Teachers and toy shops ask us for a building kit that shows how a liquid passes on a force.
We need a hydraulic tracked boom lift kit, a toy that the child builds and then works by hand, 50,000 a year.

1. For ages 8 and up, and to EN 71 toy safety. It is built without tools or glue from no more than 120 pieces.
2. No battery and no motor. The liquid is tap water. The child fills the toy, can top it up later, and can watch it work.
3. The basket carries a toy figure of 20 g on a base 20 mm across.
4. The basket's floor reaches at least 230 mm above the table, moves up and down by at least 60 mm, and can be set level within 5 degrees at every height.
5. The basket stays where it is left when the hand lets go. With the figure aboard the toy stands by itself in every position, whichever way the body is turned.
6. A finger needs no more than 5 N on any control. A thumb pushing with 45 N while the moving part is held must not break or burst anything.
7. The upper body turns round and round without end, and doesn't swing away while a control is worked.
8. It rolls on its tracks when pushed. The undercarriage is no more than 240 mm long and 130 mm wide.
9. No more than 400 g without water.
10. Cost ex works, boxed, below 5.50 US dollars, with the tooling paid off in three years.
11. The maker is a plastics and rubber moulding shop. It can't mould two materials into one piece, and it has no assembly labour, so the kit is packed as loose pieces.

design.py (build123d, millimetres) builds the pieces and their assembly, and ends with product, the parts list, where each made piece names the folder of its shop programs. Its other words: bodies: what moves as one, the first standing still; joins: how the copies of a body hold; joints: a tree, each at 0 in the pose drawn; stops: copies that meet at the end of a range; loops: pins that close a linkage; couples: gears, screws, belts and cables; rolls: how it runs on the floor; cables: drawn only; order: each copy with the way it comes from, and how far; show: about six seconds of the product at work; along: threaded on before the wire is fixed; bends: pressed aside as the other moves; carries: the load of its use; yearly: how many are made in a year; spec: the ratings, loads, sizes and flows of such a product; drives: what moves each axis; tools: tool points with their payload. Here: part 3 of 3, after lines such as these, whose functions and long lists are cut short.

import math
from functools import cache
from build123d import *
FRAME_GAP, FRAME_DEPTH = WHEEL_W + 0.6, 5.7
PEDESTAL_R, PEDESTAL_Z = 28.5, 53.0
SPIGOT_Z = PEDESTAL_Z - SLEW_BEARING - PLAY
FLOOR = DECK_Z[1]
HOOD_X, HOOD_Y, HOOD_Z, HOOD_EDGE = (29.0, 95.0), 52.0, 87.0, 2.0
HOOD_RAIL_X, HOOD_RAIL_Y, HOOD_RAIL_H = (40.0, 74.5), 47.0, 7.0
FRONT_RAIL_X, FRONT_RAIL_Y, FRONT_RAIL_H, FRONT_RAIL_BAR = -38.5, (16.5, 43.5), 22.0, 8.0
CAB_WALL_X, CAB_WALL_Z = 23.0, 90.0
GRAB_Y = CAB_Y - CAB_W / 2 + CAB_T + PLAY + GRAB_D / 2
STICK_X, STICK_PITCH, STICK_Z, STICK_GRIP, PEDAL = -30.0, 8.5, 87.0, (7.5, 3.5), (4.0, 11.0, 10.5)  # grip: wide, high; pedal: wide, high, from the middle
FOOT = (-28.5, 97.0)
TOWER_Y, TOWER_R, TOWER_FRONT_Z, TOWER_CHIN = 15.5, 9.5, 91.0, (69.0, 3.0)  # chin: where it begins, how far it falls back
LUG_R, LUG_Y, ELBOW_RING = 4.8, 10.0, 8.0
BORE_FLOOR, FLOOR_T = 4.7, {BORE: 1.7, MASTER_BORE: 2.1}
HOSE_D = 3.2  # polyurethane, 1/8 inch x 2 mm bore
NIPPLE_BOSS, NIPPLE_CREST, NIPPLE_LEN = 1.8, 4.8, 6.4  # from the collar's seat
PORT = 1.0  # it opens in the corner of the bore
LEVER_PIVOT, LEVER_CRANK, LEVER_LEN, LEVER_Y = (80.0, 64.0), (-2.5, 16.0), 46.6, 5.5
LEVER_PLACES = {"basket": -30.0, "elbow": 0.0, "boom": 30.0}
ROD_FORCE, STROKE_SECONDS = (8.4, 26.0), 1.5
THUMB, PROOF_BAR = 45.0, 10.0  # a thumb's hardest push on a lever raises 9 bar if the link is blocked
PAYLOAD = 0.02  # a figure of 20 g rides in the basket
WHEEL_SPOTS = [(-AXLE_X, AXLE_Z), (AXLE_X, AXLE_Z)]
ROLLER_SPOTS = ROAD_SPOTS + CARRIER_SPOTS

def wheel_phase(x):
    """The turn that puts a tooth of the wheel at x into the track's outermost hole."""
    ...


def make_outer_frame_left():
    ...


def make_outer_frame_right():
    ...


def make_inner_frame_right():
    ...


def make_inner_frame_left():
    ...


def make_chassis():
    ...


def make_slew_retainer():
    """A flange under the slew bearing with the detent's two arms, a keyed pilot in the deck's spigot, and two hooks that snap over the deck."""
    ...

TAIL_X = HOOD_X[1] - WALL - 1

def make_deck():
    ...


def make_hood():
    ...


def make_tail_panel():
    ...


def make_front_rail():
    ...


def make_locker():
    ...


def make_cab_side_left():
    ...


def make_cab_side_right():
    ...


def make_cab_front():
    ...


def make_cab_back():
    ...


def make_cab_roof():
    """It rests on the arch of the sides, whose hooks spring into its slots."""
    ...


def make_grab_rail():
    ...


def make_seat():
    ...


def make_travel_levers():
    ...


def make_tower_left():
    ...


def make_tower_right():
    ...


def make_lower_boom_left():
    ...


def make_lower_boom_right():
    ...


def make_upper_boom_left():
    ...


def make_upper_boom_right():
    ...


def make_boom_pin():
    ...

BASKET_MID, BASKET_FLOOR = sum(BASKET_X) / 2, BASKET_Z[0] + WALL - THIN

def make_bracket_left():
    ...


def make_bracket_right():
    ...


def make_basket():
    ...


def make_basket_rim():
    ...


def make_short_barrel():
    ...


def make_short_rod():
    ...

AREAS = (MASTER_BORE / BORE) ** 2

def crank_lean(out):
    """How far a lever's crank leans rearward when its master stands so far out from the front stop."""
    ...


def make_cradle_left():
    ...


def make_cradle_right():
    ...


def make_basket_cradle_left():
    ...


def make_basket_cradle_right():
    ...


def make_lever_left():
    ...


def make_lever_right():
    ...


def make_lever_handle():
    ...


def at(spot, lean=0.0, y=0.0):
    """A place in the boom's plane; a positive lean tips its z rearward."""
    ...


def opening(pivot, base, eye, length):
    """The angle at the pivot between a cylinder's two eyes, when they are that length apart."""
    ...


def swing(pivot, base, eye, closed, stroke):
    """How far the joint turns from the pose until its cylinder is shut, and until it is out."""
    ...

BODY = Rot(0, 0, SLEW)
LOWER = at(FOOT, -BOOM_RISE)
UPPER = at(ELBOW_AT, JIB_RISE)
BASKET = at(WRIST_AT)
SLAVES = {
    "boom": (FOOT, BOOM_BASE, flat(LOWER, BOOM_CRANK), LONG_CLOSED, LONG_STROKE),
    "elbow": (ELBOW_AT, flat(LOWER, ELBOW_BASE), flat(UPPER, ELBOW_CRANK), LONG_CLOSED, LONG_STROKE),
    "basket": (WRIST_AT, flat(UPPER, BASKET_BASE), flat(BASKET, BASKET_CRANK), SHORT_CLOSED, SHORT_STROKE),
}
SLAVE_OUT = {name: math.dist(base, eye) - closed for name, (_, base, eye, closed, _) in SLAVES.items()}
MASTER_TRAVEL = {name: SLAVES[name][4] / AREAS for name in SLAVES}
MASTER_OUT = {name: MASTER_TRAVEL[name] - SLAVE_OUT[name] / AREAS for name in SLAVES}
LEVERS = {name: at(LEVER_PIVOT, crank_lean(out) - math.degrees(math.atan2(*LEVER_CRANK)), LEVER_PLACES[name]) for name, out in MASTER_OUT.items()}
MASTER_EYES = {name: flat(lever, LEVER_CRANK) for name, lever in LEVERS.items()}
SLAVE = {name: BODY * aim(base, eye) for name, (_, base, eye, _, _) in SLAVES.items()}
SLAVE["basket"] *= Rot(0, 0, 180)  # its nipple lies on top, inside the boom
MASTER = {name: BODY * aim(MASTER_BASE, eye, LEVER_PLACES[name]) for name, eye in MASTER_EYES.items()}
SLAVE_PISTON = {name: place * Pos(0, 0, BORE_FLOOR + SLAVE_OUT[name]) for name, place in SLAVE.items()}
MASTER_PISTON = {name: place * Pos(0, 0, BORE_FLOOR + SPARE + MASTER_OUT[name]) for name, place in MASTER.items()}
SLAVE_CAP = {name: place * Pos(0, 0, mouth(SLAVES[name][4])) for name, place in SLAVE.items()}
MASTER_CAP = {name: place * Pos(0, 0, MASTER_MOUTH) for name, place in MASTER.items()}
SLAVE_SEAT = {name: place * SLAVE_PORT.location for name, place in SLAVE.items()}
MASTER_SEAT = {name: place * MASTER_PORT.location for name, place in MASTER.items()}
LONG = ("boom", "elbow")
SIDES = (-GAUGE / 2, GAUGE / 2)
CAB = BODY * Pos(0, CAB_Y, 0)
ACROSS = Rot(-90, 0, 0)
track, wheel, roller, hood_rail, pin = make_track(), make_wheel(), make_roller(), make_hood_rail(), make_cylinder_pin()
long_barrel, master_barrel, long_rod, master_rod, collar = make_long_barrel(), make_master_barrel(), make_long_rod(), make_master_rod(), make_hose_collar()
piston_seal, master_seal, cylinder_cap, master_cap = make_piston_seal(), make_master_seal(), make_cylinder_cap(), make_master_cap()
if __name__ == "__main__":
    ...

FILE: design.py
    cradle_left, cradle_right = make_cradle_left(), make_cradle_right()
    lever_left, lever_right, handle = make_lever_left(), make_lever_right(), make_lever_handle()
    assembly = Compound(children=[
        Pos(0, 0, 0) * make_chassis(),  # Chassis-1
        Pos(0, SIDES[0] - FRAME_GAP / 2, 0) * make_outer_frame_left(),  # Outer frame left-1
        Pos(0, SIDES[0] + FRAME_GAP / 2, 0) * make_inner_frame_left(),  # Inner frame left-1
        Pos(0, SIDES[1] - FRAME_GAP / 2, 0) * make_inner_frame_right(),  # Inner frame right-1
        Pos(0, SIDES[1] + FRAME_GAP / 2, 0) * make_outer_frame_right(),  # Outer frame right-1
        *[at(spot, wheel_phase(spot[0]), y) * wheel for y in SIDES for spot in WHEEL_SPOTS],  # Wheel
        *[at(spot, 0, y) * roller for y in SIDES for spot in ROLLER_SPOTS],  # Roller
        *[Pos(0, y, 0) * track for y in SIDES],  # Track
        BODY * make_deck(),  # Deck-1
        BODY * Pos(0, 0, SPIGOT_Z) * make_slew_retainer(),  # Slew retainer-1
        BODY * make_hood(),  # Hood-1
        BODY * Pos(TAIL_X, 0, 0) * make_tail_panel(),  # Tail panel-1
        *[BODY * Pos(sum(HOOD_RAIL_X) / 2, way * HOOD_RAIL_Y, HOOD_Z) * hood_rail for way in (-1, 1)],  # Hood rail
        BODY * Pos(FRONT_RAIL_X, sum(FRONT_RAIL_Y) / 2, FLOOR) * Rot(0, 0, 90) * make_front_rail(),  # Front rail-1
        BODY * make_locker(),  # Locker-1
        CAB * make_cab_side_left(),  # Cab side left-1
        CAB * make_cab_side_right(),  # Cab side right-1
        CAB * make_cab_front(),  # Cab front-1
        CAB * Pos(CAB_WALL_X, 0, 0) * make_cab_back(),  # Cab back-1
        CAB * make_cab_roof(),  # Cab roof-1
        BODY * Pos(0, GRAB_Y, 0) * make_grab_rail(),  # Grab rail-1
        CAB * make_seat(),  # Seat-1
        CAB * Pos(STICK_X, 0, 0) * make_travel_levers(),  # Travel levers-1
        BODY * make_tower_left(),  # Tower left-1
        BODY * make_tower_right(),  # Tower right-1
        BODY * at(FOOT, 0, -TOWER_Y) * ACROSS * make_boom_pin(),  # Boom pin-1
        BODY * LOWER * make_lower_boom_left(),  # Lower boom left-1
        BODY * LOWER * make_lower_boom_right(),  # Lower boom right-1
        BODY * UPPER * make_upper_boom_left(),  # Upper boom left-1
        BODY * UPPER * make_upper_boom_right(),  # Upper boom right-1
        *[BODY * at(spot, -40, -LUG_Y) * ACROSS * pin for spot in (*SLAVES["elbow"][1:3], SLAVES["basket"][1])],  # Cylinder pin
        BODY * BASKET * make_bracket_left(),  # Bracket left-1
        BODY * BASKET * make_bracket_right(),  # Bracket right-1
        BODY * BASKET * make_basket(),  # Basket-1
        BODY * BASKET * make_basket_rim(),  # Basket rim-1
        *[SLAVE[name] * long_barrel for name in LONG],  # Long barrel
        *[SLAVE_PISTON[name] * long_rod for name in LONG],  # Long rod
        SLAVE["basket"] * make_short_barrel(),  # Short barrel-1
        SLAVE_PISTON["basket"] * make_short_rod(),  # Short rod-1
        *[place * piston_seal for place in SLAVE_PISTON.values()],  # Piston seal
        *[place * cylinder_cap for place in SLAVE_CAP.values()],  # Cylinder cap
        *[place * master_barrel for place in MASTER.values()],  # Master barrel
        *[place * master_rod for place in MASTER_PISTON.values()],  # Master rod
        *[place * master_seal for place in MASTER_PISTON.values()],  # Master seal
        *[place * master_cap for place in MASTER_CAP.values()],  # Master cap
        *[place * collar for place in (*SLAVE_SEAT.values(), *MASTER_SEAT.values())],  # Hose collar
        *[BODY * Pos(0, LEVER_PLACES[name], 0) * cradle_left for name in LONG],  # Cradle left
        *[BODY * Pos(0, LEVER_PLACES[name], 0) * cradle_right for name in LONG],  # Cradle right
        BODY * Pos(0, LEVER_PLACES["basket"], 0) * make_basket_cradle_left(),  # Basket cradle left-1
        BODY * Pos(0, LEVER_PLACES["basket"], 0) * make_basket_cradle_right(),  # Basket cradle right-1
        *[BODY * place * lever_left for place in LEVERS.values()],  # Lever left
        *[BODY * place * lever_right for place in LEVERS.values()],  # Lever right
        *[BODY * place * Pos(0, 0, LEVER_LEN) * handle for place in LEVERS.values()],  # Lever handle
    ])

# ---------------------------------------------------------------- product

DARK, GREY, WHITE, BLUE = "#4b4c4e plastic", "#808184 plastic", "#eeeeee plastic", "#2a58ad plastic"
POM = "acetal (POM)"
KINDS = [
    ("ABS", DARK, ["Chassis", "Outer frame left", "Outer frame right", "Inner frame left", "Inner frame right",
        "Wheel", "Roller", "Seat", "Travel levers", "Lever left", "Lever right", "Cradle left", "Cradle right", "Basket cradle left", "Basket cradle right"]),
    ("ABS", GREY, ["Deck", "Hood rail", "Front rail", "Cab roof", "Grab rail", "Tower left", "Tower right", "Lower boom left", "Lower boom right",
        "Upper boom left", "Upper boom right", "Bracket left", "Bracket right", "Basket", "Basket rim"]),
    ("ABS", WHITE, ["Hood", "Tail panel", "Locker", "Cab side left", "Cab side right", "Cab front", "Cab back", "Lever handle"]),
    (POM, GREY, ["Slew retainer", "Boom pin", "Cylinder pin", "Long rod", "Short rod", "Master rod"]),
    (POM, WHITE, ["Cylinder cap", "Master cap"]),
    ("PP", BLUE, ["Long barrel", "Short barrel", "Master barrel", "Hose collar"]),  # translucent, so that the seals show through
    ("rubber EPDM", "#8c2a22 rubber", ["Piston seal", "Master seal"]),  # run in silicone grease
    ("rubber EPDM", "black rubber", ["Track"]),
]
pieces = {name: {"folder": name.lower().replace(" ", "_"), "material": material, "finish": finish} for material, finish, names in KINDS for name in names}
pieces["Slew retainer"]["flexible"] = True  # a thin acetal clip, whose two arms bend at every click


def point(place, x=0.0, y=0.0, z=0.0):
    return [round(v, 4) for v in (place * Pos(x, y, z)).position]


def heading(place, x=0.0, y=0.0, z=0.0):
    return [round(v, 6) for v in ((place * Pos(x, y, z)).position - place.position).normalized()]


def copies(piece, first, last):
    return [f"{piece}-{k}" for k in range(first, last + 1)]


UP, DOWN, RIGHT, LEFT, FORWARD = [0, 0, 1], [0, 0, -1], heading(BODY, y=1), heading(BODY, y=-1), heading(BODY, x=-1)
CIRCUITS = list(SLAVES)
# Barrel, rod, seal, cap and collar of each cylinder; the two halves of each cradle.
SLAVE_COPIES = {name: [*(f"Long {piece}-{k}" if name in LONG else f"Short {piece}-1" for piece in ("barrel", "rod")),
    f"Piston seal-{k}", f"Cylinder cap-{k}", f"Hose collar-{k}"] for k, name in enumerate(CIRCUITS, 1)}
MASTER_COPIES = {name: [*(f"Master {piece}-{k}" for piece in ("barrel", "rod", "seal", "cap")), f"Hose collar-{k + 3}"] for k, name in enumerate(CIRCUITS, 1)}
CRADLES = {name: [f"Cradle {hand}-{k}" if name in LONG else f"Basket cradle {hand}-1" for hand in ("left", "right")] for k, name in enumerate(CIRCUITS, 1)}
# The body that carries each slave, the body that it moves, and the axis about which it opens.
LINKS = {"boom": ("upper body", "lower boom", LEFT), "elbow": ("lower boom", "upper boom", RIGHT), "basket": ("upper boom", "basket", RIGHT)}
# Each lever's pins stop in its cradle's slots, and so set the travel of both pistons and of the link.
RANGE = {name: [round(v, 2) for v in swing(*SLAVES[name])] for name in CIRCUITS}
LEVER_RANGE = {name: [round(crank_lean(out) - crank_lean(MASTER_OUT[name]), 2) for out in (0, MASTER_TRAVEL[name])] for name in CIRCUITS}
HANDS = ("left", "right")
WHEELS = [(f"{hand} {end} wheel", (x, y, z)) for hand, y in zip(HANDS, SIDES) for end, (x, z) in zip(("sprocket", "idler"), WHEEL_SPOTS)]
ROLLERS = [(f"{hand} roller {k}", (x, y, z)) for hand, y in zip(HANDS, SIDES) for k, (x, z) in enumerate(ROLLER_SPOTS, 1)]

bodies = {
    "base": ["Chassis-1"],
    "upper body": [
        *(f"{piece}-1" for piece in ("Deck", "Slew retainer", "Hood", "Tail panel", "Front rail", "Locker", "Cab side left", "Cab side right",
            "Cab front", "Cab back", "Cab roof", "Grab rail", "Seat", "Travel levers", "Tower left", "Tower right", "Boom pin")),
        *copies("Hood rail", 1, 2), *(half for halves in CRADLES.values() for half in halves),
    ],
    "lower boom": ["Lower boom left-1", "Lower boom right-1", "Cylinder pin-1"],
    "upper boom": ["Upper boom left-1", "Upper boom right-1", "Cylinder pin-2", "Cylinder pin-3"],
    "basket": ["Bracket left-1", "Bracket right-1", "Basket-1", "Basket rim-1"],
    **{name: [f"Wheel-{k}"] for k, (name, _) in enumerate(WHEELS, 1)},
    **{name: [f"Roller-{k}"] for k, (name, _) in enumerate(ROLLERS, 1)},
}
# The body is slewed by hand; the retainer's arms click every 5 degrees, and hold it against 6 N on an outer lever.
joints = [{"name": "slew", "type": "hinge", "on": "base", "moves": "upper body", "at": [0, 0, PEDESTAL_Z], "axis": UP, "holds_by": ["Slew retainer-1", "Chassis-1"]}]
joints += [{"name": name, "type": "hinge", "on": "base", "moves": name, "at": spot, "axis": [0, 1, 0]} for name, spot in WHEELS + ROLLERS]
loops, stops, drives = [], [], []
couples = [{"follows": WHEELS[k + 1][0], "drive": WHEELS[k][0], "between": [f"Wheel-{k + 2}", f"Wheel-{k + 1}"], "belt": f"Track-{n}"} for n, k in ((1, 0), (2, 2))]
for k, (name, _) in enumerate(ROLLERS):
    n = k // len(ROLLER_SPOTS)
    couples.append({"follows": name, "drive": WHEELS[2 * n][0], "between": [f"Roller-{k + 1}", f"Wheel-{2 * n + 1}"], "belt": f"Track-{n + 1}"})
SNAPPED_TO_DECK = ["Slew retainer", "Hood", "Front rail", "Locker", "Cab side left", "Cab side right", "Cab front", "Cab back", "Seat", "Travel levers",
    "Tower left", "Tower right", "Cradle left", "Cradle right", "Basket cradle left", "Basket cradle right"]
joins = [
    *([f"Outer frame {hand}-1", f"Inner frame {hand}-1", "snap"] for hand in HANDS),
    *([f"Inner frame {hand}-1", "Chassis-1", "snap"] for hand in HANDS),
    *([copy, "Deck-1", "snap"] for copy in bodies["upper body"] if copy.rpartition("-")[0] in SNAPPED_TO_DECK),
    ["Tail panel-1", "Deck-1", "press"],  # the hood over it keeps it down
    *([copy, "Hood-1", "snap"] for copy in copies("Hood rail", 1, 2)),
    *([f"Cab side {hand}-1", "Cab roof-1", "snap"] for hand in HANDS),
    ["Grab rail-1", "Cab front-1", "snap"],
    # Pegs line these halves up, and those of levers and cradles; barbed pins, hooks and the forks round them keep them shut.
    *([f"{piece} left-1", f"{piece} right-1", "press"] for piece in ("Tower", "Lower boom", "Upper boom", "Bracket")),
    *([f"Bracket {hand}-1", "Basket-1", "snap"] for hand in HANDS),
    ["Basket rim-1", "Basket-1", "snap"],
    ["Boom pin-1", "Tower right-1", "snap"],
    ["Cylinder pin-1", "Lower boom right-1", "snap"],
    *([copy, "Upper boom right-1", "snap"] for copy in copies("Cylinder pin", 2, 3)),
]

for k, name in enumerate(CIRCUITS, 1):
    carrier, link, axis = LINKS[name]
    pivot, _, eye, _, stroke = SLAVES[name]
    y = LEVER_PLACES[name]
    bodies[f"{name} lever"] = [f"Lever left-{k}", f"Lever right-{k}", f"Lever handle-{k}"]
    joints.append({"name": name, "type": "hinge", "on": carrier, "moves": link, "at": point(BODY * at(pivot)), "axis": axis, "range": RANGE[name]})
    joints.append({"name": f"{name} lever", "type": "hinge", "on": "upper body", "moves": f"{name} lever", "at": point(BODY * LEVERS[name]),
        "axis": RIGHT, "range": LEVER_RANGE[name], "holds_by": [MASTER_COPIES[name][2], MASTER_COPIES[name][0]]})
    stops += [{"joint": f"{name} lever", "at": end, "between": [f"Lever left-{k}", CRADLES[name][0]]} for end in LEVER_RANGE[name]]
    joins += [[*CRADLES[name], "press"], [f"Lever left-{k}", f"Lever right-{k}", "press"]]
    joins += [[f"Lever {hand}-{k}", f"Lever handle-{k}", "snap"] for hand in HANDS]
    for kind, (tube, rod, stopper, lid, ring), place, out, travel, on, moved, pin_at in (
        ("slave", SLAVE_COPIES[name], SLAVE[name], SLAVE_OUT[name], stroke, carrier, link, at(eye)),
        ("master", MASTER_COPIES[name], MASTER[name], MASTER_OUT[name], MASTER_TRAVEL[name], "upper body", f"{name} lever", at(MASTER_EYES[name], 0, y)),
    ):
        cylinder, piston = f"{name} {kind} barrel", f"{name} {kind} piston"
        bodies[cylinder], bodies[piston] = [tube, lid, ring], [rod, stopper]
        joins += [[lid, tube, "snap"], [stopper, rod, "snap"], [ring, tube, "press"]]
        joints.append({"name": cylinder, "type": "hinge", "on": on, "moves": cylinder, "at": point(place), "axis": RIGHT})
        joints.append({"name": piston, "type": "slide", "on": cylinder, "moves": piston, "at": point(place, z=BORE_FLOOR + out),
            "axis": heading(place, z=1), "range": [round(-out, 2), round(travel - out, 2)]})
        loops.append({"between": [piston, moved], "at": point(BODY * pin_at), "axis": RIGHT})
    # A finger works the lever, the lever its master, and the water in the hose the slave: one piston goes out as the other goes in, by the ratio of their areas.
    couples.append({"follows": f"{name} slave piston", "drive": f"{name} master piston", "ratio": -AREAS, "cable": True})
    drives.append({"joint": f"{name} master piston", "by": MASTER_COPIES[name][:2], "rated": ROD_FORCE[0], "peak": ROD_FORCE[1], "speed": round(MASTER_TRAVEL[name] / STROKE_SECONDS)})


def put(*names, come=UP, travel=20):
    return {"put": list(names), "from": come, "travel": travel}


def cylinder_steps(name, parts, place, seat):
    """Seal and bore get a film of silicone grease; the collar goes on last, over the end of the hose."""
    tube, rod, stopper, lid, ring = parts
    return [
        {"group": f"{name} piston", "steps": [{"put": [rod]}, put(stopper, come=heading(place, z=-1), travel=6)]},
        {"group": name, "steps": [{"put": [tube]}, put(f"@{name} piston", come=heading(place, z=1), travel=45), put(lid, come=heading(place, z=1), travel=45),
            put(ring, come=heading(seat, z=1), travel=10)]},
    ]


order = []
for n, hand in enumerate(HANDS):
    inward = [0, 1 - 2 * n, 0]
    order.append({"group": f"{hand} frame", "steps": [{"put": [f"Outer frame {hand}-1"]},
        put(*copies("Wheel", 2 * n + 1, 2 * n + 2), *copies("Roller", 6 * n + 1, 6 * n + 6), come=inward), put(f"Inner frame {hand}-1", come=inward)]})
for k, name in enumerate(CIRCUITS, 1):
    # Each circuit is filled here, with both cylinders loose in the hand. The hose is pushed on the master, which draws water through it and,
    # nipple up, drives the air out. The slave is filled and emptied likewise and left shut. With the master's eye at the rear end of its
    # cradle's slot, the full hose goes on the slave and both collars are pressed home. The pair is built in as it is: every guide closes round its hose.
    order += cylinder_steps(f"{name} slave", SLAVE_COPIES[name], SLAVE[name], SLAVE_SEAT[name])
    order += cylinder_steps(f"{name} master", MASTER_COPIES[name], MASTER[name], MASTER_SEAT[name])
    order.append({"group": f"{name} lever", "steps": [{"put": [f"Lever left-{k}"]}, put(f"@{name} master", come=RIGHT), put(f"Lever right-{k}", come=RIGHT)]})
    order.append({"group": f"{name} control", "steps": [{"put": [CRADLES[name][0]]},
        put(f"@{name} lever", come=RIGHT, travel=25), put(CRADLES[name][1], come=RIGHT)]})
order += [
    {"group": "wrist", "steps": [{"put": ["Bracket left-1"]}, put("@basket slave", come=RIGHT), put("Bracket right-1", come=RIGHT)]},
    {"group": "jib", "steps": [
        {"put": ["Upper boom left-1"]},
        put("@wrist", come=RIGHT, travel=25),
        put("@elbow slave", come=RIGHT, travel=25),
        put("Upper boom right-1", come=RIGHT, travel=25),
        put(*copies("Cylinder pin", 2, 3), come=LEFT, travel=28),
    ]},
    {"group": "arm", "steps": [
        {"put": ["Lower boom left-1"]},
        put("@boom slave", come=RIGHT, travel=25),
        put("@jib", come=RIGHT, travel=35),
        put("Lower boom right-1", come=RIGHT, travel=35),
        put("Cylinder pin-1", come=LEFT, travel=28),
        put("Tower left-1", come=LEFT, travel=30),
        put("Tower right-1", come=RIGHT, travel=30),
        put("Boom pin-1", come=LEFT, travel=40),
    ]},
    {"group": "basket", "steps": [{"put": ["Basket-1"]}, put("Basket rim-1")]},
    {"group": "windscreen", "steps": [{"put": ["Cab front-1"]}, put("Grab rail-1", come=FORWARD)]},
    {"put": ["Chassis-1"]},
    put("@left frame", come=[0, -1, 0]),
    put("@right frame", come=[0, 1, 0]),
    {"put": ["Track-1", "Track-2"], "in_place": "wound"},  # each belt is stretched over its wheels from the side
    put("Deck-1"),
    put("Slew retainer-1", come=DOWN, travel=50),
    put("Tail panel-1"),
    put(*(f"@{name} control" for name in CIRCUITS)),
    put("Locker-1", "Front rail-1"),
    put("@arm", travel=70),
    {"put": ["Hood-1"], "path": [[0, 0, 45], point(BODY, x=75)]},
    put(*copies("Hood rail", 1, 2)),
    *(put(f"Lever handle-{k}", come=heading(BODY * place, z=1)) for k, place in enumerate(LEVERS.values(), 1)),
    put("Seat-1", "Travel levers-1", "Cab back-1"),
    put("Cab side left-1", "Cab side right-1"),
    put("@windscreen"),
    put("Cab roof-1"),
    put("@basket", come=FORWARD),
]

# Where each hose runs between its two nipples, on the upper body's axes.
HOSES = {
    "boom": [("upper body", [(33, 30, 97.5), (26, 27.5, 105), (17, 22.5, 107), (7, 13, 101.5), (0.5, 4.5, 92.5), (-5, -1, 82.5),
        (-7.2, -1.5, 72.5), (-4, -1, 64.9), (3.4, -0.5, 61.9), (10.8, 0, 65)])],
    "elbow": [
        ("upper body", [(36, 2.5, 99), (39.5, 10, 109), (46, 15, 118.5)]),
        ("lower boom", [(48, 16.5, 129), (43, 17, 138.5), (31, 16.5, 142), (14, 16, 137), (-3, 15.5, 127.5), (-21, 15, 118), (-35.5, 17, 115), (-49, 18.5, 112),
            (-56.5, 13, 109), (-57.5, 3.5, 107.5), (-52, -3.5, 108.5), (-40.5, -4.5, 112), (-31.5, -1, 116), (-20, 1, 122.5), (-10, 0, 130.3), (0.5, 0, 141), (11, 0, 151)]),
    ],
    "basket": [
        ("upper body", [(34.5, -27.5, 96), (36, -19.5, 102.5), (43, -7.5, 107), (55, 7.5, 114), (68, 22, 126), (77, 33, 141), (72, 38.5, 156.5), (54, 36.5, 171)]),
        ("upper boom", [(33, 29, 184.5), (20.5, 19.5, 197), (10, 8, 208), (-1, 1.5, 211), (-10.5, -0.5, 217)]),
    ],
}


def hose(name):
    """From the master's nipple to the slave's."""
    start, end = (seat[name] * Pos(0, 0, NIPPLE_LEN) for seat in (MASTER_SEAT, SLAVE_SEAT))
    between = [(body, Vector(point(BODY, *spot))) for body, spots in HOSES[name] for spot in spots]
    spots = [start.position, *(spot for _, spot in between), end.position]
    through = [[body, list(b), list(((b - a).normalized() + (c - b).normalized()).normalized())] for (body, b), a, c in zip(between, spots, spots[2:])]
    ends = [f"{name} master barrel", point(start), heading(start, z=1)], [f"{name} slave barrel", point(end), heading(end, z=-1)]
    return {"d": HOSE_D, "finish": "#3a6db5 plastic", "through": [ends[0], *through, ends[1]]}


def reach(boom, elbow):
    """The moves of the three levers that turn boom and elbow by those angles and keep the basket level."""
    moves = {}
    for name, turn in zip(CIRCUITS, (boom, elbow, boom - elbow)):
        pivot, base, eye, _, _ = SLAVES[name]
        a, b, now = math.dist(pivot, base), math.dist(pivot, eye), math.dist(base, eye)
        angle = math.radians(opening(pivot, base, eye, now) + turn)
        stroke = math.sqrt(a * a + b * b - 2 * a * b * math.cos(angle)) - now
        moves[f"{name} lever"] = round(crank_lean(MASTER_OUT[name] - stroke / AREAS) - crank_lean(MASTER_OUT[name]), 1)
    return moves


product = {
    "name": "Hydraulic tracked boom lift kit (toy)",
    "yearly": 50000,
    "pieces": pieces,
    "bodies": bodies,
    "joins": joins,
    "joints": joints,
    "stops": stops,
    "loops": loops,
    "bends": [["Slew retainer-1", "Chassis-1"]],
    "couples": couples,
    "drives": drives,
    "tools": [{"on": "Basket-1", "at": point(BODY * BASKET, BASKET_MID, 0, BASKET_FLOOR), "payload_kg": PAYLOAD}],
    "rolls": {"along": [1, 0, 0], "wheels": [[name, f"Wheel-{k}"] for k, (name, _) in enumerate(WHEELS, 1)]},
    # No electrics: the supply is the hand. Three closed circuits of water, under 0.7 bar at work: right lever to the boom cylinder,
    # middle lever to the elbow cylinder, left lever to the basket cylinder, one hose each with a collar at both ends.
    # They are topped up at the masters' nipples, in the open well of the hood.
    "cables": [hose(name) for name in CIRCUITS],
    "order": order,
    "show": [
        {"move": {"roll": -80, **reach(12, 0)}, "seconds": 1.2},
        {"move": reach(12, 31), "seconds": 1.3},
        {"move": {"slew": -155}, "seconds": 1.3},
        {"move": reach(-21, 31), "seconds": 1.3},
        {"move": {"slew": 0, **reach(0, 0)}, "seconds": 1.5},
    ],
    "carries": [{"on": ["Basket-1"], "newtons": round(PAYLOAD * 9.81, 2)}],
    "spec": {
        "grams": 280,
        "use": "toy",
        # Each flow passes through its hose, from the master's nipple to the slave's.
        "flows": [{"of": "water", "bar": PROOF_BAR, "in": point(MASTER_SEAT[name], z=NIPPLE_LEN - 1),
            "out": point(SLAVE_SEAT[name], z=NIPPLE_LEN - 1), "bore": PORT} for name in CIRCUITS],
        "loads": [{"joint": f"{name} lever", "newtons": THUMB} for name in CIRCUITS]
        + [{"in": cylinders[name][0], "bar": PROOF_BAR} for cylinders in (SLAVE_COPIES, MASTER_COPIES) for name in CIRCUITS],
        "work": [{"drive": f"{name} lever", "by": "finger", "out": name, "travel": round(RANGE[name][1] - RANGE[name][0])} for name in CIRCUITS],
    },
}
